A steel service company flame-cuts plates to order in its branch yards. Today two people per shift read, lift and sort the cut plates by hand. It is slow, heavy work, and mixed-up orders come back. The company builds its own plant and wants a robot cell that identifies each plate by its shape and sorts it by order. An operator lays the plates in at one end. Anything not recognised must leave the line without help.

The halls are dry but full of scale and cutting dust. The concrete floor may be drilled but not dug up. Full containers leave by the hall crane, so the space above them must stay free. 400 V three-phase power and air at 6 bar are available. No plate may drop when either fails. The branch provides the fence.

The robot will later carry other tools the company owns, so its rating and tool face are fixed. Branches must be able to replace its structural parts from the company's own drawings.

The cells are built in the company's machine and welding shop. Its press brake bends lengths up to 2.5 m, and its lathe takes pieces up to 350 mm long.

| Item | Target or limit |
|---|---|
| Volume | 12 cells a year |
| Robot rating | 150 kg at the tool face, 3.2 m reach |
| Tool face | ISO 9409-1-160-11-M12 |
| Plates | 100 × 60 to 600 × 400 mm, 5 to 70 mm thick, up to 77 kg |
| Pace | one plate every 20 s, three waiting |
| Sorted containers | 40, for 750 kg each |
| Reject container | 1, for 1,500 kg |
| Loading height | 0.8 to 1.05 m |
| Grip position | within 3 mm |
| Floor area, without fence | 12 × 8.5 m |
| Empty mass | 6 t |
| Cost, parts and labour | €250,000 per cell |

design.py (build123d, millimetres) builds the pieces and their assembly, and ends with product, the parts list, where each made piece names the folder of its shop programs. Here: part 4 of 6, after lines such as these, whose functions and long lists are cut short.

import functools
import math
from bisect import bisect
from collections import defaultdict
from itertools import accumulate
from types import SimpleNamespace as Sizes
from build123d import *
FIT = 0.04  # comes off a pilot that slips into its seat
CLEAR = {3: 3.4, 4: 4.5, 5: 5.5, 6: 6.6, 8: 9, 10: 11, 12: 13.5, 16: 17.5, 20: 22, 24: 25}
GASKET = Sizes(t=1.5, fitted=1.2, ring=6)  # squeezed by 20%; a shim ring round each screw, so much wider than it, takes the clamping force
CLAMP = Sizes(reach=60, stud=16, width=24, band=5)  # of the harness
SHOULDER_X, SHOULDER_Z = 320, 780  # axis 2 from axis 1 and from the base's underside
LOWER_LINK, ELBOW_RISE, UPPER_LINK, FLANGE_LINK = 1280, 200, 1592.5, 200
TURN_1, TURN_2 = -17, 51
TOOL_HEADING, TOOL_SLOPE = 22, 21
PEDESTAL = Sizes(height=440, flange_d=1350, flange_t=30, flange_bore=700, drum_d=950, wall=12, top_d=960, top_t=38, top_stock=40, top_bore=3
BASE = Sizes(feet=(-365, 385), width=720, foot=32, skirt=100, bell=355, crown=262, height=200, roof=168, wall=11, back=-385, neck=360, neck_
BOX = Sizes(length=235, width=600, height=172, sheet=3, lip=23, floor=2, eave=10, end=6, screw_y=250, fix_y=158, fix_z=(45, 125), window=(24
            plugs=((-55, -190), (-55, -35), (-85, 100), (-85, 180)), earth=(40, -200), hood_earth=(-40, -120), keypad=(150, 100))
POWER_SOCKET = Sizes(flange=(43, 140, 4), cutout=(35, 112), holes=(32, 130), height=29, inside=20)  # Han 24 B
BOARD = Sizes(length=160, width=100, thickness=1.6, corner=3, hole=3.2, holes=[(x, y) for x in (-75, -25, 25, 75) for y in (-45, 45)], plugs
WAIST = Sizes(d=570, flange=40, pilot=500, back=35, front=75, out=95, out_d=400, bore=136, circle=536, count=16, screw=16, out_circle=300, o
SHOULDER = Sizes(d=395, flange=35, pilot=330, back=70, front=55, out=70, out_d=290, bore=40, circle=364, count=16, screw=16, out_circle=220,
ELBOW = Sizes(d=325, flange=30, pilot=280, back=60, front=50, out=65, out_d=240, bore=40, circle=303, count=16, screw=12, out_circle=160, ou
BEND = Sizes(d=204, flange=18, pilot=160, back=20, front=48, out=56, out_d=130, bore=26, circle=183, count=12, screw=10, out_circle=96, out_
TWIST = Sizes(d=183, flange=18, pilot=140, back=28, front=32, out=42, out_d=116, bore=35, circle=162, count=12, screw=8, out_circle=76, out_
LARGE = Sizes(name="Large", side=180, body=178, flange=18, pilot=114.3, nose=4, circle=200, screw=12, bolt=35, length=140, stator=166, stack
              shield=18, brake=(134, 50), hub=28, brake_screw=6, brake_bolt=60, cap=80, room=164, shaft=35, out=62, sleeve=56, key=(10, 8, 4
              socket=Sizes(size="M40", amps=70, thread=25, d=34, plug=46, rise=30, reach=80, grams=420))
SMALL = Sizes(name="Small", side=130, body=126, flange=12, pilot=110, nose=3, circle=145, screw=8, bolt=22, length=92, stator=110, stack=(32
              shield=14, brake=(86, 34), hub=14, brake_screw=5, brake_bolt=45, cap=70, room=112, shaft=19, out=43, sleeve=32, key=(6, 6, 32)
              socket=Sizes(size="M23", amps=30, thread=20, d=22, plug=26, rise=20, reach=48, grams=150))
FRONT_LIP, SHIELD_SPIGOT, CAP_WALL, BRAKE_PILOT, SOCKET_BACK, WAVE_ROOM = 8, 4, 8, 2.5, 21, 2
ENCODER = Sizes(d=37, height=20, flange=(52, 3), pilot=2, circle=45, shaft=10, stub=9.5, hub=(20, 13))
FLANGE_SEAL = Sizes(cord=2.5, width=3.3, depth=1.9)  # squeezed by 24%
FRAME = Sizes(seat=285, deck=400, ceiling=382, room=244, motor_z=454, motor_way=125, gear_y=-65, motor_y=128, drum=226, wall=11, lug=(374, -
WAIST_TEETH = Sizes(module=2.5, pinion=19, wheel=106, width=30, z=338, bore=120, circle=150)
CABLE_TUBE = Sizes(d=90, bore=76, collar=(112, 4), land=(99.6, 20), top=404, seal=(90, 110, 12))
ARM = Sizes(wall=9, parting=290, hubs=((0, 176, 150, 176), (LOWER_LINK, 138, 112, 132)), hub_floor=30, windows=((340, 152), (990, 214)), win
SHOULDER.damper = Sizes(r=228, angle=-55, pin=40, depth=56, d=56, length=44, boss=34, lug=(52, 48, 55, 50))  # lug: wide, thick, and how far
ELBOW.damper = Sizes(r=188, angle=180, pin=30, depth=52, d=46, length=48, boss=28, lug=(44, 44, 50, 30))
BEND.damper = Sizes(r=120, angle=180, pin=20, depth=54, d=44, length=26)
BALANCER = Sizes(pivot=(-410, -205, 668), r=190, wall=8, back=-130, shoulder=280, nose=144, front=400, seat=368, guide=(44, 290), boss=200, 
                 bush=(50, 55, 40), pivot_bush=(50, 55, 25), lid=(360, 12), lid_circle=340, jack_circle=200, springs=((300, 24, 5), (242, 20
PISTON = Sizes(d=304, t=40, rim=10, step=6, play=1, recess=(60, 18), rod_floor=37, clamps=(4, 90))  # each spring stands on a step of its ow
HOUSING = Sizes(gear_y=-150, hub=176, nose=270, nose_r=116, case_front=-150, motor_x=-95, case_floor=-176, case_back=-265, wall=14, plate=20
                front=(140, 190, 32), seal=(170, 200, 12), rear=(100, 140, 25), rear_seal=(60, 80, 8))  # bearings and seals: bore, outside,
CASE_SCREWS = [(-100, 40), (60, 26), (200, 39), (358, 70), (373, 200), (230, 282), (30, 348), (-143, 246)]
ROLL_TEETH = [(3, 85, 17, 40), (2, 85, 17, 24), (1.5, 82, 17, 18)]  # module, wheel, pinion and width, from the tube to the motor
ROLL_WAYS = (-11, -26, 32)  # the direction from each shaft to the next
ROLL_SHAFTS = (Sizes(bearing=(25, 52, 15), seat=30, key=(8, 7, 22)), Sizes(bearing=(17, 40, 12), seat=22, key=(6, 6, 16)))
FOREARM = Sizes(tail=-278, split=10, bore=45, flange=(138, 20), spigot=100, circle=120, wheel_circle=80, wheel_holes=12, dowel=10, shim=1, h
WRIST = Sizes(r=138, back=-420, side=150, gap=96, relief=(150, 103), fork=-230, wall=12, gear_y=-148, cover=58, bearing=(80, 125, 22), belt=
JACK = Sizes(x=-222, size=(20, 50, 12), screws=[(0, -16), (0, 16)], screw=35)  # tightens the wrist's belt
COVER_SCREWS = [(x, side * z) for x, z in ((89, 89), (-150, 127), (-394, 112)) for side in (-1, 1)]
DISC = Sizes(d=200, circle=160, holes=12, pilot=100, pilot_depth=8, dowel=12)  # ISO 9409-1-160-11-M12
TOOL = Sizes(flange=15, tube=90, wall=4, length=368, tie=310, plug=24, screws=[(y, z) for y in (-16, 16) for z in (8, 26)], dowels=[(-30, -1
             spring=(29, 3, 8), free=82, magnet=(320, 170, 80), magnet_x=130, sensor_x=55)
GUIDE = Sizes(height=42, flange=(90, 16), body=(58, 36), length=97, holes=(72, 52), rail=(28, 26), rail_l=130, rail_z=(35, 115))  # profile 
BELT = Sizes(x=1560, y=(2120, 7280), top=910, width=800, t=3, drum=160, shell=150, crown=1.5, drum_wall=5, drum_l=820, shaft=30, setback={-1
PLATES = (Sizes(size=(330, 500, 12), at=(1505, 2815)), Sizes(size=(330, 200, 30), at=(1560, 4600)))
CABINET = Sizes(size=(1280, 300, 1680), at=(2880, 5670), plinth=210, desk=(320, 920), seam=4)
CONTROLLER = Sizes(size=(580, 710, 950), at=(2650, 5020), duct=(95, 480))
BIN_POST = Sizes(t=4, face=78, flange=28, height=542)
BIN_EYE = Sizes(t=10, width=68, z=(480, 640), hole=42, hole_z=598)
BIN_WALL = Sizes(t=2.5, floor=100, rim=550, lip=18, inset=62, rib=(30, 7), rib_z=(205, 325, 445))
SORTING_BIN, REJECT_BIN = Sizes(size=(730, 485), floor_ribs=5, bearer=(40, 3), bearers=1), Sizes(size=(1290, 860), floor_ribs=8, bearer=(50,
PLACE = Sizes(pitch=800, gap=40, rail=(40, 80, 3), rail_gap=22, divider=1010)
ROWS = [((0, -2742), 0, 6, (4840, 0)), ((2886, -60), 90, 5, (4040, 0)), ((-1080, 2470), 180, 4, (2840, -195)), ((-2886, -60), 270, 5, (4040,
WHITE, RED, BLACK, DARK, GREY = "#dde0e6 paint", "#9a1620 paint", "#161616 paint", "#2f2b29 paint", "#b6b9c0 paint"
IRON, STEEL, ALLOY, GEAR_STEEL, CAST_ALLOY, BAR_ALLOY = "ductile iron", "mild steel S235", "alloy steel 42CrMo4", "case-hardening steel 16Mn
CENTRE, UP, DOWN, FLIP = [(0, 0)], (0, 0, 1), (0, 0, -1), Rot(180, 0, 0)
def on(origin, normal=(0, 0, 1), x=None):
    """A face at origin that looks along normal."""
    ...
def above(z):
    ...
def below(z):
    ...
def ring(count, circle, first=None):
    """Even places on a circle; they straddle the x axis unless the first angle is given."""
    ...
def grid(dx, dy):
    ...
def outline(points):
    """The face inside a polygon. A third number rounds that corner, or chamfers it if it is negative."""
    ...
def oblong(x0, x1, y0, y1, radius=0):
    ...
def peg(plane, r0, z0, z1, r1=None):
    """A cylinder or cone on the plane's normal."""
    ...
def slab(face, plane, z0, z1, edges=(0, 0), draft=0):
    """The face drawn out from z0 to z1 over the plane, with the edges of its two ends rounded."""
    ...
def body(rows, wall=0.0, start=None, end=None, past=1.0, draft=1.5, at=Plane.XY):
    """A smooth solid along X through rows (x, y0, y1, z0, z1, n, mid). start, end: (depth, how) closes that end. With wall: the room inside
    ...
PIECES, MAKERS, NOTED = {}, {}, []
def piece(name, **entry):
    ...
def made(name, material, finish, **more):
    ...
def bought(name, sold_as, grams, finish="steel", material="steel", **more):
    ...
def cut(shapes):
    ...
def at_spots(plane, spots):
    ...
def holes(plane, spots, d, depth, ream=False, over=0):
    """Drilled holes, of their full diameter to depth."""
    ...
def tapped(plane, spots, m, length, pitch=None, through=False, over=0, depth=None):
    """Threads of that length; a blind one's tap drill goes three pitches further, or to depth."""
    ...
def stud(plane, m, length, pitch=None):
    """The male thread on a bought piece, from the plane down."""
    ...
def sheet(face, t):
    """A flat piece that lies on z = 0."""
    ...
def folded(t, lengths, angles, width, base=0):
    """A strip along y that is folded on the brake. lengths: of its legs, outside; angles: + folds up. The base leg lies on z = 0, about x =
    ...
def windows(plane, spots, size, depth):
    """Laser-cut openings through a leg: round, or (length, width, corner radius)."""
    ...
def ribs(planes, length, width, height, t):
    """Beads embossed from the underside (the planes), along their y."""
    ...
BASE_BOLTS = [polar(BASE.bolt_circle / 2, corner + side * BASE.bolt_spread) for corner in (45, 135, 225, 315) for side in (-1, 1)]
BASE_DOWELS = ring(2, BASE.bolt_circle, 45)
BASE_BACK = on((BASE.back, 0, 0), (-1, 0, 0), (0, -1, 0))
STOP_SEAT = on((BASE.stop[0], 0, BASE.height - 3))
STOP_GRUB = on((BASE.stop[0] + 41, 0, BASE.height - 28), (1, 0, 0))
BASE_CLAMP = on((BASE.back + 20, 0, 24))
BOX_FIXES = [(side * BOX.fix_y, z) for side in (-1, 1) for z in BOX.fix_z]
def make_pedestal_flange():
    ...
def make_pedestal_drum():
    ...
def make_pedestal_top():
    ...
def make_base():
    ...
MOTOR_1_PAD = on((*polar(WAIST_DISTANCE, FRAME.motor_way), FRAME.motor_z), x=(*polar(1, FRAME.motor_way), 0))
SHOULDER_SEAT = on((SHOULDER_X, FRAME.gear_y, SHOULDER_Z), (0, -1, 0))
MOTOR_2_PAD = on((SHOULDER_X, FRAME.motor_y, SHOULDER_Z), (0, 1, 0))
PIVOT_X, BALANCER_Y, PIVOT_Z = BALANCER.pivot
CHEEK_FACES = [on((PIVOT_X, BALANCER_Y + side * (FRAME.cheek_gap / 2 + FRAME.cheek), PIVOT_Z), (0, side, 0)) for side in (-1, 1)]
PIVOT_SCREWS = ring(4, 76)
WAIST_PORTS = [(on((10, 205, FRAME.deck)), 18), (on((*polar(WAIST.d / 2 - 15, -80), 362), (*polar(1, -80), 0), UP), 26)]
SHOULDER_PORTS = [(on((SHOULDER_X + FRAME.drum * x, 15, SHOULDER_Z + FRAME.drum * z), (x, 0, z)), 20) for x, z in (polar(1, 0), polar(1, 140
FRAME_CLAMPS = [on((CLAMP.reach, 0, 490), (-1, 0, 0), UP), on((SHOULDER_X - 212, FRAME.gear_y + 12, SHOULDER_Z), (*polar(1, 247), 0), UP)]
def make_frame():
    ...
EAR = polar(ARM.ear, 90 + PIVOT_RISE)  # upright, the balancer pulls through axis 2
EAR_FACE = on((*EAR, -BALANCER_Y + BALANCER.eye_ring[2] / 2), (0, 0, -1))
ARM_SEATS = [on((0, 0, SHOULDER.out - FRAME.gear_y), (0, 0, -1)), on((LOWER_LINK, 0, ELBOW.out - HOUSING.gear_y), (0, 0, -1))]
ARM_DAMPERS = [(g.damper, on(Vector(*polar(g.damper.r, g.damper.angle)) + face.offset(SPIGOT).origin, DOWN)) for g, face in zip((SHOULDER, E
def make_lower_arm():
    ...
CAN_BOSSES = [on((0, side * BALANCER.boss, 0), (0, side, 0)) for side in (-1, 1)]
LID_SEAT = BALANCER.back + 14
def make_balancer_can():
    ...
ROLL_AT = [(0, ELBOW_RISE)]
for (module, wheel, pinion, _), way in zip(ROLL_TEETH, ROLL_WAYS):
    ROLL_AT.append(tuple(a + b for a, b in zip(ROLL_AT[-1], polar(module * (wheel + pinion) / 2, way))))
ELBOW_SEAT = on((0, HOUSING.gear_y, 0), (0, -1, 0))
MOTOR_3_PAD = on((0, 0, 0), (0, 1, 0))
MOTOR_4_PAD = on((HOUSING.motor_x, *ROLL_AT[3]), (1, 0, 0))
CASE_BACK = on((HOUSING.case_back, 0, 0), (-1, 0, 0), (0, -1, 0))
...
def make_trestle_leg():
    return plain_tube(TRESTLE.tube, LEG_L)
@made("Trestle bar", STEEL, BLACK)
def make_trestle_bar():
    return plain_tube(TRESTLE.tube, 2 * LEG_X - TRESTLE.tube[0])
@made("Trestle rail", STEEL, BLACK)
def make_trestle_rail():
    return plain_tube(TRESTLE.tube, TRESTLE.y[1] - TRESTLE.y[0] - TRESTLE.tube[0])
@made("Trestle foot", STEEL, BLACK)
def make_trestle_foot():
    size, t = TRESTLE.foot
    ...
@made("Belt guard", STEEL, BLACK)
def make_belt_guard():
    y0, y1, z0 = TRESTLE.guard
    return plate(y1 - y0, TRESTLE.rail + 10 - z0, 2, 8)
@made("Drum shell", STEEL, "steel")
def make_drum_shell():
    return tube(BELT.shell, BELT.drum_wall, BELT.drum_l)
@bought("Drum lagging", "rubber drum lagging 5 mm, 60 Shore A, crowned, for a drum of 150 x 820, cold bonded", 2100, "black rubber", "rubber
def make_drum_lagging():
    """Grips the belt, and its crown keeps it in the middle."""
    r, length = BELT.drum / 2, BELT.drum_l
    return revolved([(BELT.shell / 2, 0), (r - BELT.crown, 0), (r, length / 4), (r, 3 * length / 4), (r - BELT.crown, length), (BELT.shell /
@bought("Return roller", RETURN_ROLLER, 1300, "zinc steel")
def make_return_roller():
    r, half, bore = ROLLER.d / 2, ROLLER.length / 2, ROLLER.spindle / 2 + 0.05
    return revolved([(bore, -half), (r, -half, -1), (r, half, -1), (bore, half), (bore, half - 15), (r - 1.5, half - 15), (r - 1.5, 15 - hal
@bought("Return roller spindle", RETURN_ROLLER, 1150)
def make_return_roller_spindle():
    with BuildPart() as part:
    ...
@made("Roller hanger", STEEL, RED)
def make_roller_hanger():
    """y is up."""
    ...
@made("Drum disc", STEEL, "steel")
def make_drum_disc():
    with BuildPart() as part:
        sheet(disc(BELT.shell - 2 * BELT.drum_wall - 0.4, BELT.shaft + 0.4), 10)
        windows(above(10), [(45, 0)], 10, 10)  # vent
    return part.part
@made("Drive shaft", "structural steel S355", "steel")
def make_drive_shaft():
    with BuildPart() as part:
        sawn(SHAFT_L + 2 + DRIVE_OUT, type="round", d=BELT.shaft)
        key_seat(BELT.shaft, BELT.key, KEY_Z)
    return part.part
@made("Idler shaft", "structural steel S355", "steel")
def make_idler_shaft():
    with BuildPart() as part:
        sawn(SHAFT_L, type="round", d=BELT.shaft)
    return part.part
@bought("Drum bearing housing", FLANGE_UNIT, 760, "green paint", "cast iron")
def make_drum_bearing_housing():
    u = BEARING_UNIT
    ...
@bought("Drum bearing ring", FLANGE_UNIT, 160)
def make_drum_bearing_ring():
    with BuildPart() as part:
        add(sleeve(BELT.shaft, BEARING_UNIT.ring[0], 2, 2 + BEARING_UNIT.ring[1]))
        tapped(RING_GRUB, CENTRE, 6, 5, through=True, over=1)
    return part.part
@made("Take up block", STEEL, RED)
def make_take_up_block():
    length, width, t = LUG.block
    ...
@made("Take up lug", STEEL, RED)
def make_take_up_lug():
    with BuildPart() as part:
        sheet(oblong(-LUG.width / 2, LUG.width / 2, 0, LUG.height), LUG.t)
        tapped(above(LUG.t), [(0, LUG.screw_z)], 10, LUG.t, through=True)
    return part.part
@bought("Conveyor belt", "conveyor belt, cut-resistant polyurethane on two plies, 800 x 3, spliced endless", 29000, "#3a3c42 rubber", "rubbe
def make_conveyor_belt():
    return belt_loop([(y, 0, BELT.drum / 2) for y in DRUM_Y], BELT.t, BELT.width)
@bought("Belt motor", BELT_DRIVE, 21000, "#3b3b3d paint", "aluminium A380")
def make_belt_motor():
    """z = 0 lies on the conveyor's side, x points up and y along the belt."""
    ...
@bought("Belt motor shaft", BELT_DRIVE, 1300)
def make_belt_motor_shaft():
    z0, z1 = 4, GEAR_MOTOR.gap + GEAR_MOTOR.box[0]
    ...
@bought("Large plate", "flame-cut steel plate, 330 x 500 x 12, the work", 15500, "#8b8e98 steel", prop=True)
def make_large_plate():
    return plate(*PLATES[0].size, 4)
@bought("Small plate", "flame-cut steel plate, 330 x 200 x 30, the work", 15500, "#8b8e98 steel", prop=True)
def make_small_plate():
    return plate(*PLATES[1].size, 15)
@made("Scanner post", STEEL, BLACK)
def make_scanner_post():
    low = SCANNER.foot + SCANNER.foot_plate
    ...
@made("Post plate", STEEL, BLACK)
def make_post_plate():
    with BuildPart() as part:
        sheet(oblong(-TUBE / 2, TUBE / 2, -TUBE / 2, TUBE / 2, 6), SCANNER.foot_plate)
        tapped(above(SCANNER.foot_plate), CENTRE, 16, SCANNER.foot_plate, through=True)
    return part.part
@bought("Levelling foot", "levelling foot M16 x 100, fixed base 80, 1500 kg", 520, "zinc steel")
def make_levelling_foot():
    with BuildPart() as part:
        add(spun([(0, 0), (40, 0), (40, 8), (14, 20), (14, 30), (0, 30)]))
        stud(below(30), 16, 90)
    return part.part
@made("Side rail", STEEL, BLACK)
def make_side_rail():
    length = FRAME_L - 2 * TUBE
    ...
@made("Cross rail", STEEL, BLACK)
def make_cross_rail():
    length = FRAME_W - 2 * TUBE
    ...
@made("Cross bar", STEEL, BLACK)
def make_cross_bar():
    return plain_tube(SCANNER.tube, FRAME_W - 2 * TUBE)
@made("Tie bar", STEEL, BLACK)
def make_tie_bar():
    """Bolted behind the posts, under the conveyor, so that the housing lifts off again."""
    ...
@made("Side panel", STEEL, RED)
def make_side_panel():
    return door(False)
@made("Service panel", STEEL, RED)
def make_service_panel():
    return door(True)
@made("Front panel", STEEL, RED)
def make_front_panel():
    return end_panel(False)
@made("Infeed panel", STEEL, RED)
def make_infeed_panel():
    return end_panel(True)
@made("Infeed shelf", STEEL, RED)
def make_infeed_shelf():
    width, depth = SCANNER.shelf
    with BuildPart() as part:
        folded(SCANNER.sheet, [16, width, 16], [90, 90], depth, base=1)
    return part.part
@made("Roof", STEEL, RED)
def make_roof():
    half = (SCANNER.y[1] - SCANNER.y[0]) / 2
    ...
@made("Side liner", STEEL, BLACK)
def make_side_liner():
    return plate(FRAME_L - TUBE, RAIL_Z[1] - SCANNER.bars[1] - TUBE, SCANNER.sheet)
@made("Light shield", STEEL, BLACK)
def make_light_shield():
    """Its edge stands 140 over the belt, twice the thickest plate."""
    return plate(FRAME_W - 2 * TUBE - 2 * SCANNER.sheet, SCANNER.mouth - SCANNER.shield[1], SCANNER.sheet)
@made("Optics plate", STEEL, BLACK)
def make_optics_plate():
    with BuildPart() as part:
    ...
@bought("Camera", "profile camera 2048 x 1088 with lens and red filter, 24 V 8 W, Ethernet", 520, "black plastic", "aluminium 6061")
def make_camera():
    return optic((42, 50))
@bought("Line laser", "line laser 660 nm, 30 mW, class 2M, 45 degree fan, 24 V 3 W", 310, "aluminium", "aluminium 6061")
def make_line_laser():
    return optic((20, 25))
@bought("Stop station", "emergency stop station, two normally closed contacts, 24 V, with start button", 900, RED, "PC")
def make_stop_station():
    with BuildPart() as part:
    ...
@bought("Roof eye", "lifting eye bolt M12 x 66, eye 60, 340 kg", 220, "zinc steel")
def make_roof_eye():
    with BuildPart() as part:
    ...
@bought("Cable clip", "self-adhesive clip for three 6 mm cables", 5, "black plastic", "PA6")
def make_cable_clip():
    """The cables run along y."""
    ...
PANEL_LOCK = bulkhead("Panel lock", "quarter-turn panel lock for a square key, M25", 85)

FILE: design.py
PIECES["Panel lock"]["finish"] = "black plastic"

# ================================================================ cabinets, bought wired

CELL_CABINET = "control cabinet on its plinth, with operator panel: 400 V mains inlet and isolator, 24 V 20 A supply with a capacitor buffer for 1 s, PLC, counter card, safety relay, belt inverter, air valve and scanning computer"
ARM_CONTROLLER = "robot controller, 400 V 15 kVA: six servo drives with DSL encoder inputs, 24 V supply for brakes and controls with a capacitor buffer for 1 s, two-channel safety board"


def block(x0, x1, y0, y1, z0, z1, radius=0):
    return slab(oblong(x0, x1, y0, y1, radius), Plane.XY, z0, z1)


def fixings(plane, spots, studs=False):
    """M8 studs on what is mounted, or the threads for them."""
    if studs:
        for at in at_spots(plane, spots):
            stud(at, 8, 14)
    else:
        tapped(plane, spots, 8, 16)


PLINTH_FIX, ARM_FIX = (below(CABINET.plinth), grid(1000, 200)), (on((CABINET.size[0] / 2, 105, 1065), (1, 0, 0)), [(-12, 0), (12, 0)])
SKID, CONTROLLER_FRONT = 60, on((CONTROLLER.size[0] / 2, 0, 0), (1, 0, 0))
DOOR_FIX, PANEL_FIX = ((CONTROLLER_FRONT, [(y, 300), (y, 850)]) for y in (300, -255))
SKID_FIX, HANDLE_FIX = [(-250, 0), (250, 0)], [(-115, 0), (265, 0)]
SKID_Y, HANDLE_Y = CONTROLLER.size[1] / 2 - 25, CONTROLLER.size[1] / 2 - 50


@bought("Cabinet", CELL_CABINET, 190000, "#b3b5bd paint")
def make_cabinet():
    """A console: a deep base with a desk toward the operator, and a shallow top on it."""
    (length, depth, height), z0, (desk, top), seam = CABINET.size, CABINET.plinth, CABINET.desk, CABINET.seam
    with BuildPart() as part:
        add(block(-length / 2, length / 2, -depth / 2, depth / 2 + desk - 20, z0, top - seam, 6))
        add(block(seam - length / 2, length / 2 - seam, seam - depth / 2, depth / 2 - 20, top - seam, top))
        add(block(-length / 2, length / 2, -depth / 2, depth / 2 - 20, top, height, 6))
        for side in (-1, 1):  # doors toward the operator
            edges = sorted((side * 3, side * (length / 2 - 4)))
            add(block(*edges, depth / 2 + desk - 20, depth / 2 + desk, z0 + 5, top - seam - 5))
            add(block(*edges, depth / 2 - 20, depth / 2, top + 5, height - 5))
        add(block(-520, -200, depth / 2, depth / 2 + 200, 950, 1500, 20))  # cooler
        add(peg(on((length / 2, 20, 1050), (1, 0, 0)), 30, 0, 45))  # isolator's knob
        fixings(*PLINTH_FIX)
        fixings(*ARM_FIX)
    return part.part


@bought("Cabinet plinth", CELL_CABINET, 22000, "#5e5f63 paint")
def make_cabinet_plinth():
    length, depth, _ = CABINET.size
    with BuildPart() as part:
        add(block(-length / 2, length / 2, -depth / 2 + 5, depth / 2 + CABINET.desk[0] - 5, 0, CABINET.plinth, 6))
        fixings(*PLINTH_FIX, studs=True)
    return part.part


@bought("Operator panel", CELL_CABINET, 4500, "#2c2c31 plastic", "ABS")
def make_operator_panel():
    x = CABINET.size[0] / 2
    with BuildPart() as part:
        add(block(x, x + 150, 80, 130, 1040, 1090, 4))  # arm
        add(block(x + 100, x + 150, 80, 130, 1040, 1220, 4))
        add(slab(oblong(x + 140, x + 330, 1080, 1250, 16), Plane.XZ, -150, -40, (8, 8)))
        fixings(*ARM_FIX, studs=True)
    return part.part


@bought("Controller", ARM_CONTROLLER, 128000, "#666b66 paint")
def make_controller():
    """Its door looks along +x."""
    (depth, width, height), (duct, duct_h) = CONTROLLER.size, CONTROLLER.duct
    with BuildPart() as part:
        add(slab(outline([(-depth / 2 - duct, SKID), (depth / 2, SKID), (depth / 2, height), (-depth / 2, height, -12), (-depth / 2, duct_h + 45), (-depth / 2 - duct, duct_h)]), Plane.XZ, -width / 2, width / 2))
        fixings(*DOOR_FIX)
        fixings(*PANEL_FIX)
        for side in (-1, 1):
            fixings(on((0, side * SKID_Y, SKID), (0, 0, -1)), SKID_FIX)
            fixings(on((0, side * HANDLE_Y, height)), HANDLE_FIX)
    return part.part


@bought("Controller door", ARM_CONTROLLER, 12000, "#b9b7aa paint")
def make_controller_door():
    depth, width, height = CONTROLLER.size
    with BuildPart() as part:
        add(block(depth / 2, depth / 2 + 20, 190 - width / 2, width / 2, 200, height, 4))
        add(slab(outline([(depth / 2, SKID), (depth / 2 + 50, SKID), (depth / 2 + 50, 190, -15), (depth / 2 + 20, 205), (depth / 2, 205)]), Plane.XZ, -width / 2, width / 2))  # over the plugs
        fixings(*DOOR_FIX, studs=True)
    return part.part


@bought("Controller panel", ARM_CONTROLLER, 3000, "black plastic", "ABS")
def make_controller_panel():
    depth, width, height = CONTROLLER.size
    face = on((depth / 2 + 14, 100 - width / 2, 0), (1, 0, 0))
    with BuildPart() as part:
        add(block(depth / 2, depth / 2 + 14, 20 - width / 2, 180 - width / 2, 210, height - 20))
        add([peg(at, r, 0, h) for at, (r, h) in zip(at_spots(face, [(0, z) for z in (870, 780, 715, 660)]), ((36, 36), (22, 34), (14, 14), (16, 24)))])  # isolator, stop, motors on, mode
        add(slab(oblong(-55, 65, 400, 600, 14), face, 0, 45, (0, 10)))  # teach pendant in its holder
        fixings(*PANEL_FIX, studs=True)
    return part.part


@bought("Controller skid", ARM_CONTROLLER, 2500, BLACK)
def make_controller_skid():
    x0, x1 = -CONTROLLER.size[0] / 2 - CONTROLLER.duct[0], CONTROLLER.size[0] / 2
    with BuildPart() as part:
        add(block(x0, x1, -25, 25, 0, SKID))
        cut(block(x0 + 110, x0 + 250, -30, 30, 14, 40))
        fixings(below(SKID), SKID_FIX, studs=True)
    return part.part


@bought("Controller handle", ARM_CONTROLLER, 900, BLACK)
def make_controller_handle():
    with BuildPart() as part:
        add(slab(outline([(-130, 0), (-100, 0), (-100, 25), (250, 25), (250, 0), (280, 0), (280, 50, 12), (-130, 50, 12)]), Plane.XZ, -22, 22))
        fixings(Plane.XY, HANDLE_FIX, studs=True)
    return part.part


# ================================================================ bins and their rails

WALL_H = BIN_WALL.rim - BIN_WALL.floor


def bin_post():
    """A corner; y is up."""
    p = BIN_POST
    with BuildPart() as part:
        folded(p.t, [p.flange, p.face, p.flange], [45, 45], p.height, base=1)
    return part.part


def bin_eye():
    """Lies on the post's outside; y is the height. Slings at 30 degrees bend it with 150 MPa under the full reject bin."""
    half, (low, high) = BIN_EYE.width / 2, BIN_EYE.z
    with BuildPart() as part:
        sheet(outline([(-half, low), (half, low), (half, high, 22), (-half, high, 22)]), BIN_EYE.t)
        windows(above(BIN_EYE.t), [(0, BIN_EYE.hole_z)], BIN_EYE.hole, BIN_EYE.t)
    return part.part


def bin_trough(b):
    """The floor and both short walls."""
    w, length, width = BIN_WALL, b.size[0] - 2 * BIN_POST.t, b.size[1] - 2 * BIN_WALL.inset
    floor = [on(((k - (b.floor_ribs - 1) / 2) * (length - 220) / (b.floor_ribs - 1), 0, 0)) for k in range(b.floor_ribs)]
    walls = [on((side * length / 2, 0, z - w.floor), (-side, 0, 0), (0, 0, 1)) for side in (-1, 1) for z in w.rib_z]
    with BuildPart() as part:
        folded(w.t, [w.lip, WALL_H, length, WALL_H, w.lip], [-90, 90, 90, -90], width, base=2)
        ribs(floor + walls, width - 96, *w.rib, w.t)
    return part.part


def bin_wall(b):
    """A long wall, lying on its outside; x is up."""
    w, width = BIN_WALL, b.size[0] - 2 * BIN_WALL.inset
    with BuildPart() as part:
        folded(w.t, [w.inset - BIN_POST.t, WALL_H, w.lip], [90, -90], width, base=1)
        ribs([on((z - w.floor - WALL_H / 2, 0, 0)) for z in w.rib_z], width - 96, *w.rib, w.t)
    return part.part


@made("Bin bearer", STEEL, GREY)
def make_bin_bearer():
    """Under the floor, for 750 kg."""
    return plain_tube(SORTING_BIN.bearer, SORTING_BIN.size[0] - 4 * BIN_POST.t)


@made("Reject bin bearer", STEEL, RED)
def make_reject_bin_bearer():
    """Two under the floor, for 1500 kg."""
    return plain_tube(REJECT_BIN.bearer, REJECT_BIN.size[0] - 4 * BIN_POST.t)


@made("Bin post", STEEL, GREY)
def make_bin_post():
    return bin_post()


@made("Bin eye", "structural steel S355", GREY)
def make_bin_eye():
    return bin_eye()


@made("Bin trough", "steel DC01", GREY)
def make_bin_trough():
    return bin_trough(SORTING_BIN)


@made("Bin wall", "steel DC01", GREY)
def make_bin_wall():
    return bin_wall(SORTING_BIN)


@piece("Reject bin post", folder="bin_post", material=STEEL, finish=RED)
def make_reject_bin_post():
    return bin_post()


@piece("Reject bin eye", folder="bin_eye", material="structural steel S355", finish=RED)
def make_reject_bin_eye():
    return bin_eye()


@made("Reject bin trough", "steel DC01", RED)
def make_reject_bin_trough():
    return bin_trough(REJECT_BIN)


@made("Reject bin wall", "steel DC01", RED)
def make_reject_bin_wall():
    return bin_wall(REJECT_BIN)


def floor_rail(length):
    """y is up; floor anchors go through it."""
    width, height, wall = PLACE.rail
    with BuildPart() as part:
        box_tube((width, wall), length, wide=height)
        holes(on((0, height / 2, length / 2), (0, 1, 0)), [(0, side * (length / 2 - 150)) for side in (-1, 1)], CLEAR[12], height + 1)
    return part.part


@made("Divider rail", STEEL, GREY)
def make_divider_rail():
    return floor_rail(PLACE.divider)


@made("Long stop rail", STEEL, GREY)
def make_long_stop_rail():
    return floor_rail(ROWS[0][3][0])


@made("Side stop rail", STEEL, GREY)
def make_side_stop_rail():
    return floor_rail(ROWS[1][3][0])


@made("Short stop rail", STEEL, GREY)
def make_short_stop_rail():
    return floor_rail(ROWS[2][3][0])


# ================================================================ where the links stand

AT_BASE = Pos(0, 0, PEDESTAL.height) * Rot(0, 0, 90)
AT_FRAME = AT_BASE * Rot(0, 0, TURN_1)
AT_LOWER = AT_FRAME * Pos(SHOULDER_X, 0, SHOULDER_Z) * Rot(0, TURN_2, 0)
AT_ARM = AT_LOWER * on((0, 0, 0), (0, -1, 0), (0, 0, 1)).location  # the lower arm's own axes
TOOL_LENGTH = TOOL.flange + TOOL.length + TOOL.plug
PICK_Z = BELT.top + PLATES[0].size[2] + TOOL.magnet[2] - MAGNET_TOP + (FLANGE_LINK + TOOL_LENGTH) * math.sin(math.radians(TOOL_SLOPE))  # of the wrist's centre
ELBOW_Z = PEDESTAL.height + SHOULDER_Z + LOWER_LINK * math.cos(math.radians(TURN_2))
TURN_3 = math.degrees(math.atan2(ELBOW_RISE, UPPER_LINK) + math.asin((ELBOW_Z - PICK_Z) / math.hypot(UPPER_LINK, ELBOW_RISE))) - TURN_2
AT_UPPER = AT_LOWER * Pos(0, 0, LOWER_LINK) * Rot(0, TURN_3, 0)


def spot(at, *point):
    return (at * Pos(*point)).position


def heading(at, *way):
    return spot(at, *way) - at.position


TOOL_AXES = Rot(0, 0, TOOL_HEADING) * Rot(0, TOOL_SLOPE, 0)
AIM = heading(AT_UPPER.inverse() * TOOL_AXES, 1, 0, 0)
TURN_4, TURN_5 = math.degrees(math.atan2(-AIM.Y, AIM.Z)), -math.degrees(math.acos(AIM.X))
AT_TUBE = AT_UPPER * Pos(0, 0, ELBOW_RISE) * Rot(TURN_4, 0, 0)
AT_WRIST = AT_TUBE * Pos(UPPER_LINK, 0, 0)
AT_TILT = AT_WRIST * Rot(0, TURN_5, 0)
AT_DISC = Pos(spot(AT_TILT, FLANGE_LINK, 0, 0)) * TOOL_AXES  # axis 6 holds the magnet level
TURN_6 = math.degrees(math.asin(heading(AT_TILT.inverse() * AT_DISC, 0, 1, 0).Z))
AT_HEAD = AT_DISC * Pos(TOOL_LENGTH, 0, 0) * Rot(0, -TOOL_SLOPE, 0)
PULL = spot(AT_FRAME.inverse() * AT_ARM, *EAR, -BALANCER_Y) - Vector(BALANCER.pivot)
AT_CAN = AT_FRAME * Plane(BALANCER.pivot, x_dir=(PULL.Z, 0, -PULL.X), z_dir=PULL).location
ALONG_X = Plane.YZ.location  # stands a turned piece along x

ROD_Z = PULL.length - BALANCER.neck - BALANCER.rod_l
PISTON_Z = ROD_Z - PISTON.rod_floor
SPRING_LENGTH = BALANCER.seat - PISTON_Z - PISTON.rim
SPRING_Z = [PISTON_Z + z for z, _ in piston_steps()]

# ================================================================ putting it together

PLACES, BODIES, JOINS, GROUPS = defaultdict(list), defaultdict(list, cell=[]), [], []


def copy_of(make, at, body):
    PLACES[make.name].append(at)
    BODIES[body].append(name := f"{make.name}-{len(PLACES[make.name])}")
    return name


def join(how, first, *others):
    JOINS.extend([first, other, how] for other in others)


class Bench:
    """Steps of assembly. A named bench builds a group aside, which another bench takes. On the arm and the drums, screws are grade 12.9 (10.9 from M24) and go in with thread locker."""

    def __init__(self, name=None):
        self.name, self.steps = name, []

    def step(self, names, way, travel, **more):
        self.steps.append({"put": list(names), "from": [round(v, 6) for v in way], "travel": travel, **more})
        return names

    def put(self, make, at, body="cell", way=UP, travel=150, **more):
        """way: where it comes from, in its own axes."""
        return self.step([copy_of(make, at, body)], heading(at, *way), travel, **more)[0]

    def many(self, make, places, body="cell", way=UP, travel=150):
        return self.step([copy_of(make, at, body) for at in places], heading(places[0], *way), travel)

    def unit(self, makes, at, bodies, way=UP, travel=150):
        return self.step([copy_of(make, at, body) for make, body in zip(makes, bodies)], heading(at, *way), travel)

    def screws(self, make, at, spots, body="cell"):
        """Their heads bear on the xy plane of at."""
        return self.many(make, [at * Pos(x, y, 0) for x, y in spots], body, UP, int(make.name.rpartition("x")[2]) + 2)

    def round_corner(self, make, at, body, *moves):
        """moves: its way out, in its own axes."""
        self.steps.append({"put": [copy_of(make, at, body)], "path": [[round(v, 4) for v in heading(at, *move)] for move in moves]})
        return self.steps[-1]["put"][0]

    def from_aside(self, make, at, spots, lift, body="cell"):
        """One by one, from outside their circle."""
        for x, y in spots:
            self.round_corner(make, at * Pos(x, y, 0), body, (0, 0, lift), (2 * x, 2 * y, 0))

    def plugs(self, link, ports, body):
        for face, _ in ports:
            self.put(make_grease_plug, link * face.location, body, UP, 14)

    def gasket(self, make, at, spots, m, body, travel):
        self.put(make, at, body, UP, travel)
        self.many(shim_ring(m), [at * Pos(x, y, 0) for x, y in spots], body, UP, 10)

    def damper(self, d, at, body):
        """Returns its pin."""
        pin = self.put(damper_pin(d), at, body, UP, d.depth + 5)
        join("press", pin, self.put(damper_sleeve(d), at, body, UP, d.length + 5))
        return pin

    def earth(self, at, length):
        """A lug on a screw of its own, on bare metal."""
        self.put(make_earth_lug, at, travel=10)
        self.screws(screw(6, length), at * Pos(0, 0, 1.5), CENTRE)

    def take(self, group, way, travel):
        GROUPS.append({"group": group.name, "steps": group.steps})
        self.step(["@" + group.name], way, travel)

    def take_round(self, group, *moves):
        """moves: its way out."""
        GROUPS.append({"group": group.name, "steps": group.steps})
        self.steps.append({"put": ["@" + group.name], "path": [[round(v, 4) for v in move] for move in moves]})


def build_motor(axis, m, at, body, make_drive, turn=0, plug=0, reach=0):
    """A motor with its pinion, input gear or pulley. The shaft looks along z of at, the socket along x, and its plug is turned from z. reach: where the head of the gear's draw screw bears."""
    bench, armature, kit, s = Bench(f"motor {axis}"), Bench(f"armature {axis}"), m.kit, motor_stations(m)
    rotor, spin = f"rotor {axis}", at * Rot(0, 0, turn)
    shaft = armature.put(kit.shaft, spin, rotor)
    magnets = armature.put(kit.rotor, spin, rotor, DOWN, s.encoder)
    housing = bench.put(kit.housing, at, body)
    front = bench.unit(bearing(m.front), at * Pos(0, 0, -FRONT_LIP - m.front[2]), (body, rotor), DOWN)
    stator = bench.put(kit.stator, at, body, DOWN)
    bench.take(armature, heading(at, *DOWN), 220)
    rear = bench.unit(bearing(m.rear), at * Pos(0, 0, -s.rear - m.rear[2]), (body, rotor), DOWN, 100)
    bench.put(wave_washer(m.rear[1]), at * Pos(0, 0, -s.rear - m.rear[2]), body, DOWN, 100)  # preloads both bearings
    bench.put(kit.shield, at * Pos(0, 0, -m.length), body, DOWN, 100)
    bench.step([copy_of(kit.brake, at * Pos(0, 0, -s.brake), body), copy_of(kit.disc, spin * Pos(0, 0, -s.brake), rotor)], heading(at, *DOWN), 80)
    bench.screws(screw(m.brake_screw, m.brake_bolt), at * Pos(0, 0, -s.brake - m.brake[1]) * FLIP, [(x, -y) for x, y in brake_screws(m)], body)
    back = at * Pos(0, 0, -s.encoder)
    bench.unit((make_encoder, make_encoder_rotor), back, (body, rotor), DOWN, 40)
    bench.screws(screw(3, 8), back * below(-ENCODER.flange[1]).location, ENCODER_SCREWS, body)
    bench.screws(screw(4, 12), back * below(-ENCODER.hub[1]).location, CENTRE, rotor)
    bench.put(kit.cap, at * Pos(0, 0, -s.brake), body, DOWN, 90)
    bench.screws(screw(m.tie, m.tie_bolt), at * Pos(0, 0, -s.end) * FLIP, [(x, -y) for x, y in ties(m)], body)
    socket = at * socket_face(m).location * Rot(0, 0, plug)
    bench.put(kit.socket, socket, body, UP, 20)
    lip = bench.put(seal(m.seal), at * Pos(0, 0, m.nose) * FLIP, body, DOWN, 80)
    if make_drive is not make_small_pulley:  # the belt runs dry
        bench.put(o_ring(flange_seal_bore(m), FLANGE_SEAL.cord), at * Pos(0, 0, -FLANGE_SEAL.depth / 2), body, UP, 80)
    bench.put(key(m.key), spin * on((m.shaft / 2 - m.key[1] * 0.6, 0, m.key_z), (1, 0, 0), UP).location, rotor, UP, 10)
    drive = bench.put(make_drive, spin, rotor, UP, 80)
    if make_drive is make_small_pulley:
        bench.screws(grub_screw(6, 10), spin * KEY_GRUB.location, CENTRE, rotor)
    if reach:
        thread = m.end_thread[0]
        bench.screws(screw(thread, 10 * math.ceil((reach - m.out + 1.25 * thread) / 10)), spin * Pos(0, 0, reach), CENTRE, rotor)
    join("glue", housing, stator)  # with retaining compound, as motor makers do
    join("glue", shaft, magnets)
    join("press", housing, front[0], lip)
    join("press", shaft, front[1], rear[1], drive)
    MOTORS[axis] = Sizes(m=m, at=at, body=body, bench=bench, by=[stator, magnets], drive=drive, socket=socket)
    return MOTORS[axis]


def mount_motor(bench, motor, travel=200):
    m = motor.m
    bench.take(motor.bench, heading(motor.at, *DOWN), travel)
    bench.screws(screw(m.screw, m.bolt), motor.at * Pos(0, 0, -m.flange) * FLIP, ring(4, m.circle), motor.body)


def mount_reducer(bench, g, at, link_face, bodies, length):
    """The output's threads stand as the holes of the link that it carries."""
    parts = bench.step([copy_of(g.kit.case, at, bodies[0]), copy_of(g.kit.output, link_face * FLIP * Pos(0, 0, -g.out), bodies[1]), copy_of(g.kit.seal, at, bodies[0])], heading(at, *UP), g.back + 30)
    bench.screws(screw(g.screw, length), at * Pos(0, 0, g.flange), ring(g.count, g.circle), bodies[0])
    return parts


def facing_in(link, pad, socket):
    return link * pad.location * FLIP * Rot(0, 0, socket)


def meshing(phase, teeth_1, teeth_2, way):
    """The turn of a gear that lies toward way from one that is turned by phase."""
    return way + 180 + 180 / teeth_2 - (phase - way) * teeth_1 / teeth_2


MOTORS, floor = {}, Bench()

# ---------------------------------------------------------------- pedestal, base and frame
pedestal = [floor.put(make_pedestal_flange, Location()), floor.put(make_pedestal_drum, Pos(0, 0, PEDESTAL.flange_t)), floor.put(make_pedestal_top, AT_BASE * Pos(0, 0, -PEDESTAL.top_t))]
join("weld", pedestal[1], pedestal[0], pedestal[2])  # fillet welds all round
join("press", pedestal[2], *floor.many(dowel(BASE.dowel, 50), [AT_BASE * Pos(x, y, -25) for x, y in BASE_DOWELS], travel=30))

AT_WAIST = AT_FRAME * Pos(0, 0, FRAME.seat) * FLIP
waist_gear, turntable, foot = Bench("waist gear"), Bench("turntable"), Bench("foot")
waist = waist_gear.step([copy_of(WAIST.kit.case, AT_WAIST, "frame"), copy_of(WAIST.kit.output, AT_BASE * Pos(0, 0, FRAME.seat) * FLIP, "cell"), copy_of(WAIST.kit.input, AT_WAIST, "centre gear"),
                         copy_of(WAIST.kit.seal, AT_WAIST, "frame"), copy_of(WAIST.kit.tube_seal, AT_WAIST, "cell")], UP, 100)
waist_wheel = waist_gear.put(make_waist_wheel, AT_FRAME * Pos(0, 0, WAIST_TEETH.z), "centre gear")
waist_gear.screws(screw(8, 45), AT_FRAME * Pos(0, 0, WAIST_TEETH.z + WAIST_TEETH.width), ring(6, WAIST_TEETH.circle), "centre gear")
frame = turntable.put(make_frame, AT_FRAME, "frame")
join("press", frame, turntable.put(seal(CABLE_TUBE.seal), AT_FRAME * Pos(0, 0, FRAME.ceiling + CABLE_TUBE.seal[2]) * FLIP, "frame"))
turntable.plugs(AT_FRAME, WAIST_PORTS + SHOULDER_PORTS, "frame")
turntable.take(waist_gear, DOWN, 120)
turntable.screws(screw(WAIST.screw, 65), AT_WAIST * Pos(0, 0, WAIST.flange), ring(WAIST.count, WAIST.circle), "frame")
foot.put(make_base, AT_BASE)
foot.put(make_cable_tube, AT_BASE, travel=60)
foot.put(make_stop_pin, AT_BASE * STOP_SEAT.location, travel=90)
foot.screws(grub_screw(10, 16), AT_BASE * STOP_GRUB.offset(-FIT).location, CENTRE)
foot.round_corner(harness_clamp(54), AT_BASE * BASE_CLAMP.location, "cell", (0, 0, CLAMP.stud + 1), (-80, 0, 0))
foot.take(turntable, UP, 240)
foot.screws(screw(WAIST.out_screw, 50), AT_BASE * below(BASE.roof).location, ring(WAIST.out_count, WAIST.out_circle))
floor.take(foot, UP, 100)
floor.from_aside(washer(), AT_BASE * Pos(0, 0, BASE.foot - 2), BASE_BOLTS, 10)
floor.from_aside(bolt(24, 70), AT_BASE * Pos(0, 0, BASE.foot + 2), BASE_BOLTS, 76)

AT_TRAY = AT_BASE * Pos(BASE.back - GASKET.fitted - BOX.length / 2, 0, BOX.floor)
AT_BOARD = AT_TRAY * Pos(*BOARD.at, BOARD.stand) * Rot(0, 0, 90)
box = Bench("connection box")
tray = box.put(make_connection_tray, AT_TRAY)
AT_ARM_EARTH = AT_TRAY * Pos(*BOX.earth, BOX.sheet + 4) * Rot(0, 0, 90)
join("press", tray, *box.many(clinch_nut(), [AT_TRAY * Pos(x, y, TRAY_HEIGHT - BOX.sheet) * FLIP for x, y in HOOD_SCREWS], travel=10), box.put(clinch_nut(), AT_ARM_EARTH * Pos(0, 0, -4), travel=10))
join("weld", tray, *(box.put(make_tray_end, AT_TRAY * Rot(0, 0, turn) * on((0, -TRAY_WIDTH / 2, 0), (0, -1, 0)).location, travel=20) for turn in (0, 180)))  # sealing welds inside
join("press", tray, *box.many(standoff(), [AT_TRAY * Pos(x, y, 0) for x, y in BOARD_POSTS], way=DOWN, travel=15))
for make_socket, (x, y) in zip(POWER_SOCKETS, POWER_SPOTS):
    box.put(make_socket, AT_TRAY * Pos(x, y, 0) * FLIP, travel=25)
box.screws(screw(4, 12), AT_TRAY * below(-POWER_SOCKET.flange[2]).location, [(x, -y) for x, y in POWER_SCREWS])
box.many(nut(4), [AT_TRAY * Pos(x, y, BOX.sheet) for x, y in POWER_SCREWS], travel=10)
for (make_socket, make_nut), (x, y) in zip(BULKHEADS, ROUND_SPOTS):
    box.put(make_socket, AT_TRAY * Pos(x, y, 0) * FLIP, travel=25)
    box.round_corner(make_nut, AT_TRAY * Pos(x, y, BOX.sheet), "cell", (0, 0, 40), (30, 0, 0), (0, 0, BOX.height))
box.earth(AT_ARM_EARTH, 8)
join("glue", tray, box.put(make_brake_keypad, AT_TRAY * KEYPAD_FACE.location, travel=10))
floor.gasket(make_neck_gasket, AT_BASE * BASE_BACK.location, BOX_FIXES, 8, "cell", 10)
floor.take(box, heading(AT_BASE, -1, 0, 0), 50)
for x, y in BOX_FIXES:
    floor.round_corner(screw(8, 16), AT_BASE * BASE_BACK.offset(GASKET.fitted + BOX.sheet).location * Pos(x, y, 0), "cell", (0, 0, 45), (0, BOX.height, 0))
floor.put(make_brake_board, AT_BOARD, travel=200)
floor.screws(screw(3, 8), AT_BOARD * Pos(0, 0, BOARD.thickness), BOARD.holes)
floor.gasket(make_hood_gasket, AT_TRAY * Pos(0, 0, TRAY_HEIGHT), HOOD_SCREWS, 6, "cell", 10)
hood, AT_HOOD = Bench("hood"), AT_TRAY * on((-BOX.eave / 2, 0, BOX.height), DOWN, (0, 1, 0)).location
AT_HOOD_EARTH = AT_HOOD * Pos(*BOX.hood_earth[::-1], BOX.sheet + 4)
join("press", hood.put(make_connection_hood, AT_HOOD), hood.put(clinch_nut(), AT_HOOD_EARTH * Pos(0, 0, -4), travel=10))
hood.earth(AT_HOOD_EARTH, 8)
floor.take_round(hood, (0, 0, 20), heading(AT_BASE, -260, 0, 0))
floor.screws(button_screw(6, 12), AT_TRAY * Pos(0, 0, BOX.height), HOOD_SCREWS)

for face, bore in zip(FRAME_CLAMPS, (54, 40)):
    floor.put(harness_clamp(bore), AT_FRAME * face.location, "frame", UP, CLAMP.stud + 2)
MOTOR_1_SOCKET = 270
pinion_1 = meshing(0, WAIST_TEETH.wheel, WAIST_TEETH.pinion, FRAME.motor_way)
mount_motor(floor, build_motor(1, LARGE, facing_in(AT_FRAME, MOTOR_1_PAD, MOTOR_1_SOCKET), "frame", make_waist_pinion, FRAME.motor_way - pinion_1 - MOTOR_1_SOCKET, plug=90, reach=WAIST.reach), 140)

# ---------------------------------------------------------------- shoulder, lower arm and balancer
AT_SHOULDER = AT_FRAME * SHOULDER_SEAT.location
shoulder = mount_reducer(floor, SHOULDER, AT_SHOULDER, AT_ARM * ARM_SEATS[0].location, ("frame", "lower arm"), 60)
mount_motor(floor, build_motor(2, LARGE, facing_in(AT_FRAME, MOTOR_2_PAD, 270), "frame", SHOULDER.kit.input, plug=90, reach=SHOULDER.reach))
lower = Bench("lower arm")
lower_arm = lower.put(make_lower_arm, AT_ARM, "lower arm")
join("press", lower_arm, *lower.many(harness_grip(ARM.window, 40), [AT_ARM * Pos(x, 0, z) for x, z in ARM.windows], "lower arm", DOWN, 40))
join("glue", lower_arm, *(lower.damper(size, AT_ARM * face.location, "lower arm") for size, face in ARM_DAMPERS))  # with retaining compound
floor.take(lower, heading(AT_ARM, *UP), 20)
floor.screws(screw(SHOULDER.out_screw, 55), AT_ARM * on(ARM_SEATS[0].offset(-ARM.hub_floor).origin).location, ring(SHOULDER.out_count, SHOULDER.out_circle), "lower arm")

balancer, plunger, b = Bench("balancer"), Bench("plunger"), BALANCER
rod = plunger.put(make_balancer_rod, AT_CAN * Pos(0, 0, ROD_Z), "rod")
piston = plunger.put(make_balancer_piston, AT_CAN * Pos(0, 0, PISTON_Z), "rod", DOWN, 20)
plunger.screws(bolt(24, 60), AT_CAN * below(PISTON_Z + PISTON.recess[1]).location, CENTRE, "rod")
can = balancer.put(make_balancer_can, AT_CAN, "can")
for k in (2, 1):
    join("press", can, balancer.put(bush(b.bush), AT_CAN * Pos(0, 0, b.front - k * b.bush[2] - 2), "can", UP, 90))
for face in CAN_BOSSES:
    join("press", can, balancer.put(bush(b.pivot_bush), AT_CAN * face.offset(-b.pivot_bush[2]).location, "can", UP, 40))
springs = [balancer.put(make, AT_CAN * Pos(0, 0, z), "can", DOWN, 540) for make, z in zip((make_outer_spring, make_middle_spring, make_inner_spring, make_core_spring), SPRING_Z)]
balancer.take(plunger, heading(AT_CAN, *DOWN), 680)  # in a press; the lid keeps the springs in while the balancer is off the arm
AT_EAR = AT_ARM * EAR_FACE.location
eye = balancer.step([copy_of(make_balancer_eye, AT_CAN * Pos(0, 0, PULL.length), "rod"), copy_of(make_balancer_eye_ring, AT_EAR, "lower arm")], heading(AT_CAN, *UP), 45)
balancer.put(make_balancer_lid, AT_CAN * below(LID_SEAT).location, "can", UP, 20)
balancer.screws(screw(8, 25), AT_CAN * below(LID_SEAT - b.lid[1]).location, ring(6, b.lid_circle), "can")
floor.take(balancer, heading(AT_CAN, -1, 0, 0), 450)  # jacked out to this length; the jack screws come out once the ear pin is in
for face in CHEEK_FACES:
    floor.put(make_trunnion_pin, AT_FRAME * face.location, "frame", UP, 75)
    floor.screws(screw(8, 25), AT_FRAME * face.offset(PIVOT_FLANGE).location, PIVOT_SCREWS, "frame")
floor.put(make_ear_pin, AT_EAR, "lower arm", UP, 105)
floor.screws(screw(12, 45), AT_ARM * on((*EAR, ARM.ear_top - 4)).location, CENTRE, "lower arm")

# ---------------------------------------------------------------- arm housing and forearm
upper, forearm, f, h = Bench("upper arm"), Bench("forearm"), FOREARM, HOUSING
AT_FOREARM, AT_GEARS = AT_TUBE * ALONG_X, AT_UPPER * ALONG_X
hub = forearm.put(make_forearm_hub, AT_FOREARM, "forearm")
forearm_tube, collar = forearm.put(make_forearm_tube, AT_FOREARM * Pos(0, 0, f.hub_end), "forearm", UP, 20), forearm.put(make_forearm_collar, AT_FOREARM, "forearm", UP, 20)
join("weld", forearm_tube, hub, collar)  # butt welds over spigots
join("press", collar, forearm.put(dowel(f.dowel, 30), AT_FOREARM * Pos(*NECK_DOWEL[0], f.collar[1] - 15), "forearm", UP, 20))
spindle = forearm.put(make_spindle, AT_FOREARM, "forearm", DOWN, 20)  # on anaerobic flange sealant
join("press", spindle, *forearm.many(dowel(f.dowel, 40), [AT_FOREARM * Pos(x, y, h.case_floor - WHEEL_WEB) for x, y in WHEEL_DOWELS], "forearm", DOWN, 25))
forearm.screws(screw(10, 40), AT_FOREARM * below(f.split - f.flange[1]).location, ring(f.count, f.circle), "forearm")

housing = upper.put(make_arm_housing, AT_UPPER, "arm housing")
AT_ROLL = [AT_GEARS * Pos(*at, 0) for at in ROLL_AT]
front_bearing = upper.unit(bearing(h.front, "taper roller"), AT_ROLL[0] * Pos(0, 0, FRONT_BEARING_X), ("arm housing", "forearm"), UP, 60)
front_seal = upper.put(seal(h.seal), AT_ROLL[0] * Pos(0, 0, h.nose) * FLIP, "arm housing", DOWN, 20)
upper.take(forearm, heading(AT_GEARS, *UP), 570)
rear_bearing = upper.unit(bearing(h.rear, "taper roller"), AT_ROLL[0] * Pos(0, 0, h.case_floor), ("arm housing", "forearm"), DOWN)
join("press", housing, front_bearing[0], rear_bearing[0], front_seal)
join("press", hub, front_bearing[1])
join("press", spindle, rear_bearing[1])
LAY_SHAFTS = (("middle shaft", make_middle_shaft, make_middle_wheel), ("fast shaft", make_fast_shaft, make_fast_wheel))
floor_bearings = [(*bearing(size.bearing, "cylindrical roller"), at * Pos(0, 0, h.case_floor)) for size, at in zip(ROLL_SHAFTS, AT_ROLL[1:])]  # they come apart: each inner ring is pressed on its shaft at the bench
join("glue", housing, *(upper.put(outer, at, "arm housing", DOWN, 120) for outer, _, at in floor_bearings))
upper.put(make_setting_shim, AT_FOREARM * Pos(0, 0, h.case_floor), "forearm", DOWN, 120)
roll_wheels, roll_pinions, phases = [upper.put(make_tube_wheel, AT_FOREARM, "forearm", DOWN, 120)], [], [TURN_4]
upper.screws(screw(10, 40), AT_FOREARM * below(h.case_floor - WHEEL_WEB).location, WHEEL_SCREWS, "forearm")
for (_, wheel, count, _), way in zip(ROLL_TEETH, ROLL_WAYS):
    phases.append(meshing(phases[-1], wheel, count, way))
lay_shafts = []
for stage, (name, make_shaft, make_wheel) in enumerate(LAY_SHAFTS):
    bench, size, at = Bench(name), ROLL_SHAFTS[stage], AT_ROLL[stage + 1] * Rot(0, 0, phases[stage + 1])
    roll_pinions.append(bench.put(make_shaft, at, name))
    bench.put(key(size.key), at * on((size.seat / 2 - size.key[1] * 0.6, 0, key_z(stage + 1)), (1, 0, 0), UP).location, name, UP, 10)
    roll_wheels.append(bench.put(make_wheel, at, name, UP if stage else DOWN, 70))
    join("press", roll_pinions[-1], roll_wheels[-1], bench.put(*floor_bearings[stage][1:], name, UP, 20))
    lay_shafts.append(bench)
for bench in reversed(lay_shafts):
    upper.take(bench, heading(AT_GEARS, *DOWN), 130)
elbow = mount_reducer(upper, ELBOW, AT_UPPER * ELBOW_SEAT.location, AT_ARM * ARM_SEATS[1].location, ("arm housing", "lower arm"), 50)
mount_motor(upper, build_motor(3, LARGE, facing_in(AT_UPPER, MOTOR_3_PAD, 270), "arm housing", ELBOW.kit.input, plug=90, reach=ELBOW.reach), 150)
MOTOR_4_SOCKET = 90
mount_motor(upper, build_motor(4, SMALL, facing_in(AT_UPPER, MOTOR_4_PAD, MOTOR_4_SOCKET), "arm housing", make_roll_pinion, -phases[3] - MOTOR_4_SOCKET), 190)
roll_pinions.append(MOTORS[4].drive)
plate_bearings = [upper.unit(bearing(size, "cylindrical roller"), at * Pos(0, 0, h.case_back - size[2]), ("arm housing", name), DOWN, 30) for size, at, name in zip(PLATE_BEARINGS, AT_ROLL[1:], ("middle shaft", "fast shaft", "rotor 4"))]
for shaft, (_, inner) in zip(roll_pinions, plate_bearings):
    join("press", shaft, inner)
AT_CASE = AT_UPPER * CASE_BACK.location
join("press", housing, *upper.many(dowel(8, 30), [AT_CASE * Pos(x, y, -15) for x, y in mirrored(CASE_DOWELS)], "arm housing", UP, 20))
lid = Bench("bearing plate")
bearing_plate = lid.put(make_bearing_plate, AT_CASE, "arm housing")
join("press", bearing_plate, lid.put(seal(h.rear_seal), AT_CASE * Pos(0, ELBOW_RISE, h.rear_seal[2]) * FLIP, "arm housing", UP, 15))
join("glue", bearing_plate, *(outer for outer, _ in plate_bearings))
upper.take(lid, heading(AT_CASE, *UP), 30)
upper.gasket(make_gear_cover_gasket, AT_CASE * Pos(0, 0, h.plate), mirrored(CASE_SCREWS), 8, "arm housing", 10)
AT_COVER = AT_CASE * Pos(0, 0, h.plate + GASKET.fitted)
join("clamp", upper.put(make_cable_entry, AT_COVER, "arm housing", UP, 10), upper.put(make_gear_cover, AT_COVER, "arm housing", UP, 30))
upper.screws(screw(8, 50), AT_COVER * Pos(0, 0, COVER_GRIP), mirrored(CASE_SCREWS), "arm housing")
upper.plugs(AT_UPPER, ELBOW_PORTS + ROLL_PORTS, "arm housing")
upper.put(harness_clamp(40), AT_UPPER * HOUSING_CLAMP.location, "arm housing", UP, CLAMP.stud + 2)
floor.take(upper, heading(AT_UPPER, 0, 1, 0), 20)
floor.screws(screw(ELBOW.out_screw, 55), AT_ARM * on(ARM_SEATS[1].offset(-ARM.hub_floor).origin).location, ring(ELBOW.out_count, ELBOW.out_circle), "lower arm")

extender, AT_ENDS = Bench("extender"), [AT_FOREARM * Pos(0, 0, f.collar[1]), AT_FOREARM * Pos(0, 0, f.neck) * FLIP]
extender_tube = extender.put(make_extender_tube, AT_ENDS[0] * Pos(0, 0, f.ring), "forearm")
extender_flanges = [extender.put(make_extender_flange, at, "forearm", DOWN, 20) for at in AT_ENDS]
join("weld", extender_tube, *extender_flanges)  # fillet welds
join("press", extender_flanges[1], extender.put(harness_grip(f.way, 34), AT_ENDS[1] * Pos(0, 0, 17), "forearm", DOWN, 40))
floor.take(extender, heading(AT_FOREARM, *UP), 20)
floor.from_aside(screw(12, 40), AT_ENDS[0] * Pos(0, 0, f.ring), FOREARM_BOLTS, 42, "forearm")

# ---------------------------------------------------------------- wrist
wrist, tilt, w = Bench("wrist"), Bench("tilt"), WRIST
AT_FACE, AT_TWIST = AT_DISC * ALONG_X, AT_TILT * TWIST_SEAT.location
tilt.put(make_tilt_housing, AT_TILT, "tilt")
tilt.plugs(AT_TILT, TWIST_PORTS, "tilt")
twist = mount_reducer(tilt, TWIST, AT_TWIST, AT_FACE * below(DISC_BACK).location, ("tilt", "flange"), 35)
tied = lambda name, d: cable_tie(name, [(0, 0, d / 2), (d / 2 + 3, -6.5, 3), (d / 2 + 3, 6.5, 3)])  # round both hoses and the sensor's cable
join("tie", twist[0], tilt.put(tied("Wrist", TWIST.d), AT_TWIST * Pos(0, 0, TWIST.flange / 2) * Rot(0, 0, -90), "tilt", in_place="tied"))
mount_motor(tilt, build_motor(6, SMALL, facing_in(AT_TILT, MOTOR_6_PAD, 90), "tilt", TWIST.kit.input, plug=90, reach=TWIST.reach), 210)
turning_disc = tilt.put(make_turning_disc, AT_FACE, "flange", UP, 10)
tilt.screws(screw(TWIST.out_screw, 30), AT_FACE * Pos(0, 0, DISC_HEADS), ring(TWIST.out_count, TWIST.out_circle), "flange")

AT_RIGHT, AT_LEFT = (AT_WRIST * side.location for side in WRIST_SIDES)
AT_BEND = AT_WRIST * on((0, w.gear_y, 0), (0, 1, 0)).location
wrist_housing = wrist.put(make_wrist_housing, AT_WRIST, "forearm")
join("press", wrist_housing, wrist.put(dowel(f.dowel, 30), AT_WRIST * NECK.location * Pos(*NECK_DOWEL[0], -15), "forearm", UP, 20))

join("glue", wrist_housing, wrist.damper(BEND.damper, AT_RIGHT * Pos(*WRIST_DAMPER[0], -BEND.damper.depth) * FLIP, "forearm"))  # with retaining compound
wrist.take(tilt, heading(AT_WRIST, 1, 0, 0), 320)
AT_CARRIER = AT_TILT * on((0, w.gear_y, 0), (0, 1, 0)).location
bend = wrist.step([copy_of(BEND.kit.case, AT_BEND, "forearm"), copy_of(BEND.kit.output, AT_CARRIER, "tilt"), copy_of(BEND.kit.input, AT_BEND, "wrist input")], heading(AT_BEND, *DOWN), 80)
wrist.screws(screw(BEND.screw, 40), AT_BEND * FLIP, ring(BEND.count, BEND.circle), "forearm")
wrist.screws(screw(BEND.out_screw, 80), AT_CARRIER * below(BEND_HEADS).location, ring(BEND.out_count, BEND.out_circle), "tilt")
side_bearing = wrist.unit(bearing(w.bearing), AT_LEFT * Pos(0, 0, BEARING_Y - w.side), ("forearm", "tilt"), UP, 60)
join("press", wrist_housing, side_bearing[0])
AT_PIN = AT_TILT * TILT_SIDES[1].offset(-4).location
join("press", wrist.put(make_hollow_pin, AT_PIN, "tilt", UP, 70), side_bearing[1])
wrist.screws(screw(8, 60), AT_PIN * Pos(0, 0, PIN_LENGTH), PIN_SCREWS, "tilt")
AT_PLATE = AT_RIGHT * Pos(MOTOR_5_X, 0, 0)
wrist.put(make_motor_plate, AT_PLATE, "forearm", UP, 10)
wrist.screws(screw(8, 25), AT_PLATE * Pos(0, 0, w.plate[2]), grid(*w.plate_screws), "forearm")
mount_motor(wrist, build_motor(5, SMALL, AT_PLATE * Rot(0, 0, 90), "forearm", make_small_pulley, plug=180), 370)
AT_BELT = AT_WRIST * on((0, w.belt_y, 0), (0, 1, 0)).location
pulley_bench = Bench("large pulley")
large_pulley = pulley_bench.put(make_large_pulley, AT_BELT, "wrist input")
pulley_bench.put(grub_screw(6, 12), AT_BELT * PULLEY_GRUB.location, "wrist input", UP, 50)
wrist.take(pulley_bench, heading(AT_BELT, *DOWN), 40)
wrist_belt = wrist.put(make_wrist_belt, AT_BELT, "forearm", DOWN, 40, in_place="wound")
AT_JACK = AT_RIGHT * on((JACK.x + JACK.size[0] / 2, 0, JACK.size[2] / 2), (1, 0, 0)).location
jack = Bench("jack")
jack.put(make_jack_block, AT_RIGHT * Pos(JACK.x, 0, 0), "forearm")
jack.put(nut(6), AT_JACK, "forearm", UP, 10)
jack.screws(screw(6, JACK.screw), AT_JACK * Pos(0, 0, MOTOR_5_X + w.plate[0] / 2 + JACK.screw - JACK.x - JACK.size[0] / 2), CENTRE, "forearm")
wrist.take(jack, heading(AT_RIGHT, *UP), 60)
wrist.screws(screw(6, 25), AT_RIGHT * Pos(JACK.x, 0, JACK.size[2]), JACK.screws, "forearm")
for at in (AT_RIGHT, AT_LEFT):
    wrist.gasket(make_wrist_gasket, at, COVER_SCREWS, 6, "forearm", 60)
    wrist.put(make_wrist_cover, at * Pos(0, 0, GASKET.fitted), "forearm", UP, 60)
    wrist.screws(screw(6, 25), at * Pos(0, 0, GASKET.fitted + COVER_GRIP), COVER_SCREWS, "forearm")
floor.take(wrist, heading(AT_WRIST, 1, 0, 0), 20)
floor.from_aside(screw(12, 45), AT_ENDS[1] * Pos(0, 0, f.ring), FOREARM_BOLTS, 47, "forearm")

# ---------------------------------------------------------------- gripper
stem, gripper, t = Bench("tool stem"), Bench("gripper"), TOOL
tool_flange = stem.put(make_tool_flange, AT_FACE, "flange")
tool_tube = stem.put(make_tool_tube, AT_FACE * Pos(0, 0, t.flange), "flange", UP, 10)
tool_plug = stem.put(make_tool_plug, AT_FACE * Pos(0, 0, t.flange + t.length), "flange", UP, 10)
join("weld", tool_tube, tool_flange, tool_plug)  # fillet and butt weld
join("press", tool_plug, *stem.many(dowel(8, 24), [AT_FACE * Pos(x, y, TOOL_LENGTH - 12) for x, y in t.dowels], "flange", UP, 15))
join("press", turning_disc, floor.put(dowel(DISC.dowel, 30), AT_FACE * Pos(*DISC_DOWEL[0], -15), "flange", UP, 20))
floor.take(stem, heading(AT_FACE, *UP), 20)
floor.screws(screw(12, 30), AT_FACE * Pos(0, 0, t.flange), DISC_SCREWS, "flange")
join("tie", tool_tube, floor.put(tied("Tool", t.tube), AT_FACE * Pos(0, 0, t.tie) * Rot(0, 0, -90), "flange", in_place="tied"))
head = gripper.put(make_tool_head, AT_HEAD, "flange")
gripper.put(make_contact_sensor, AT_HEAD * Pos(t.sensor_x, 0, t.head[2] / 2), "flange", UP, 100)
floor.take(gripper, heading(AT_FACE, *UP), 20)
floor.screws(screw(8, 35), AT_HEAD * HEAD_BACK.offset(HEAD_GRIP).location, t.screws, "flange")
AT_MAGNET = AT_HEAD * Pos(0, 0, MAGNET_TOP)
AT_CARRIAGE, AT_BRACKET = AT_HEAD * HEAD_FRONT.location, AT_MAGNET * Pos(BRACKET_X, 0, 0)
floor.step([copy_of(make_slide_carriage, AT_CARRIAGE, "flange"), copy_of(make_slide_rail, AT_CARRIAGE * Pos(0, MAGNET_TOP, 0), "magnet")], heading(AT_CARRIAGE, *UP), 30)
floor.screws(screw(8, 35), AT_CARRIAGE * Pos(0, 0, GUIDE.flange[1]), grid(*GUIDE.holes), "flange")
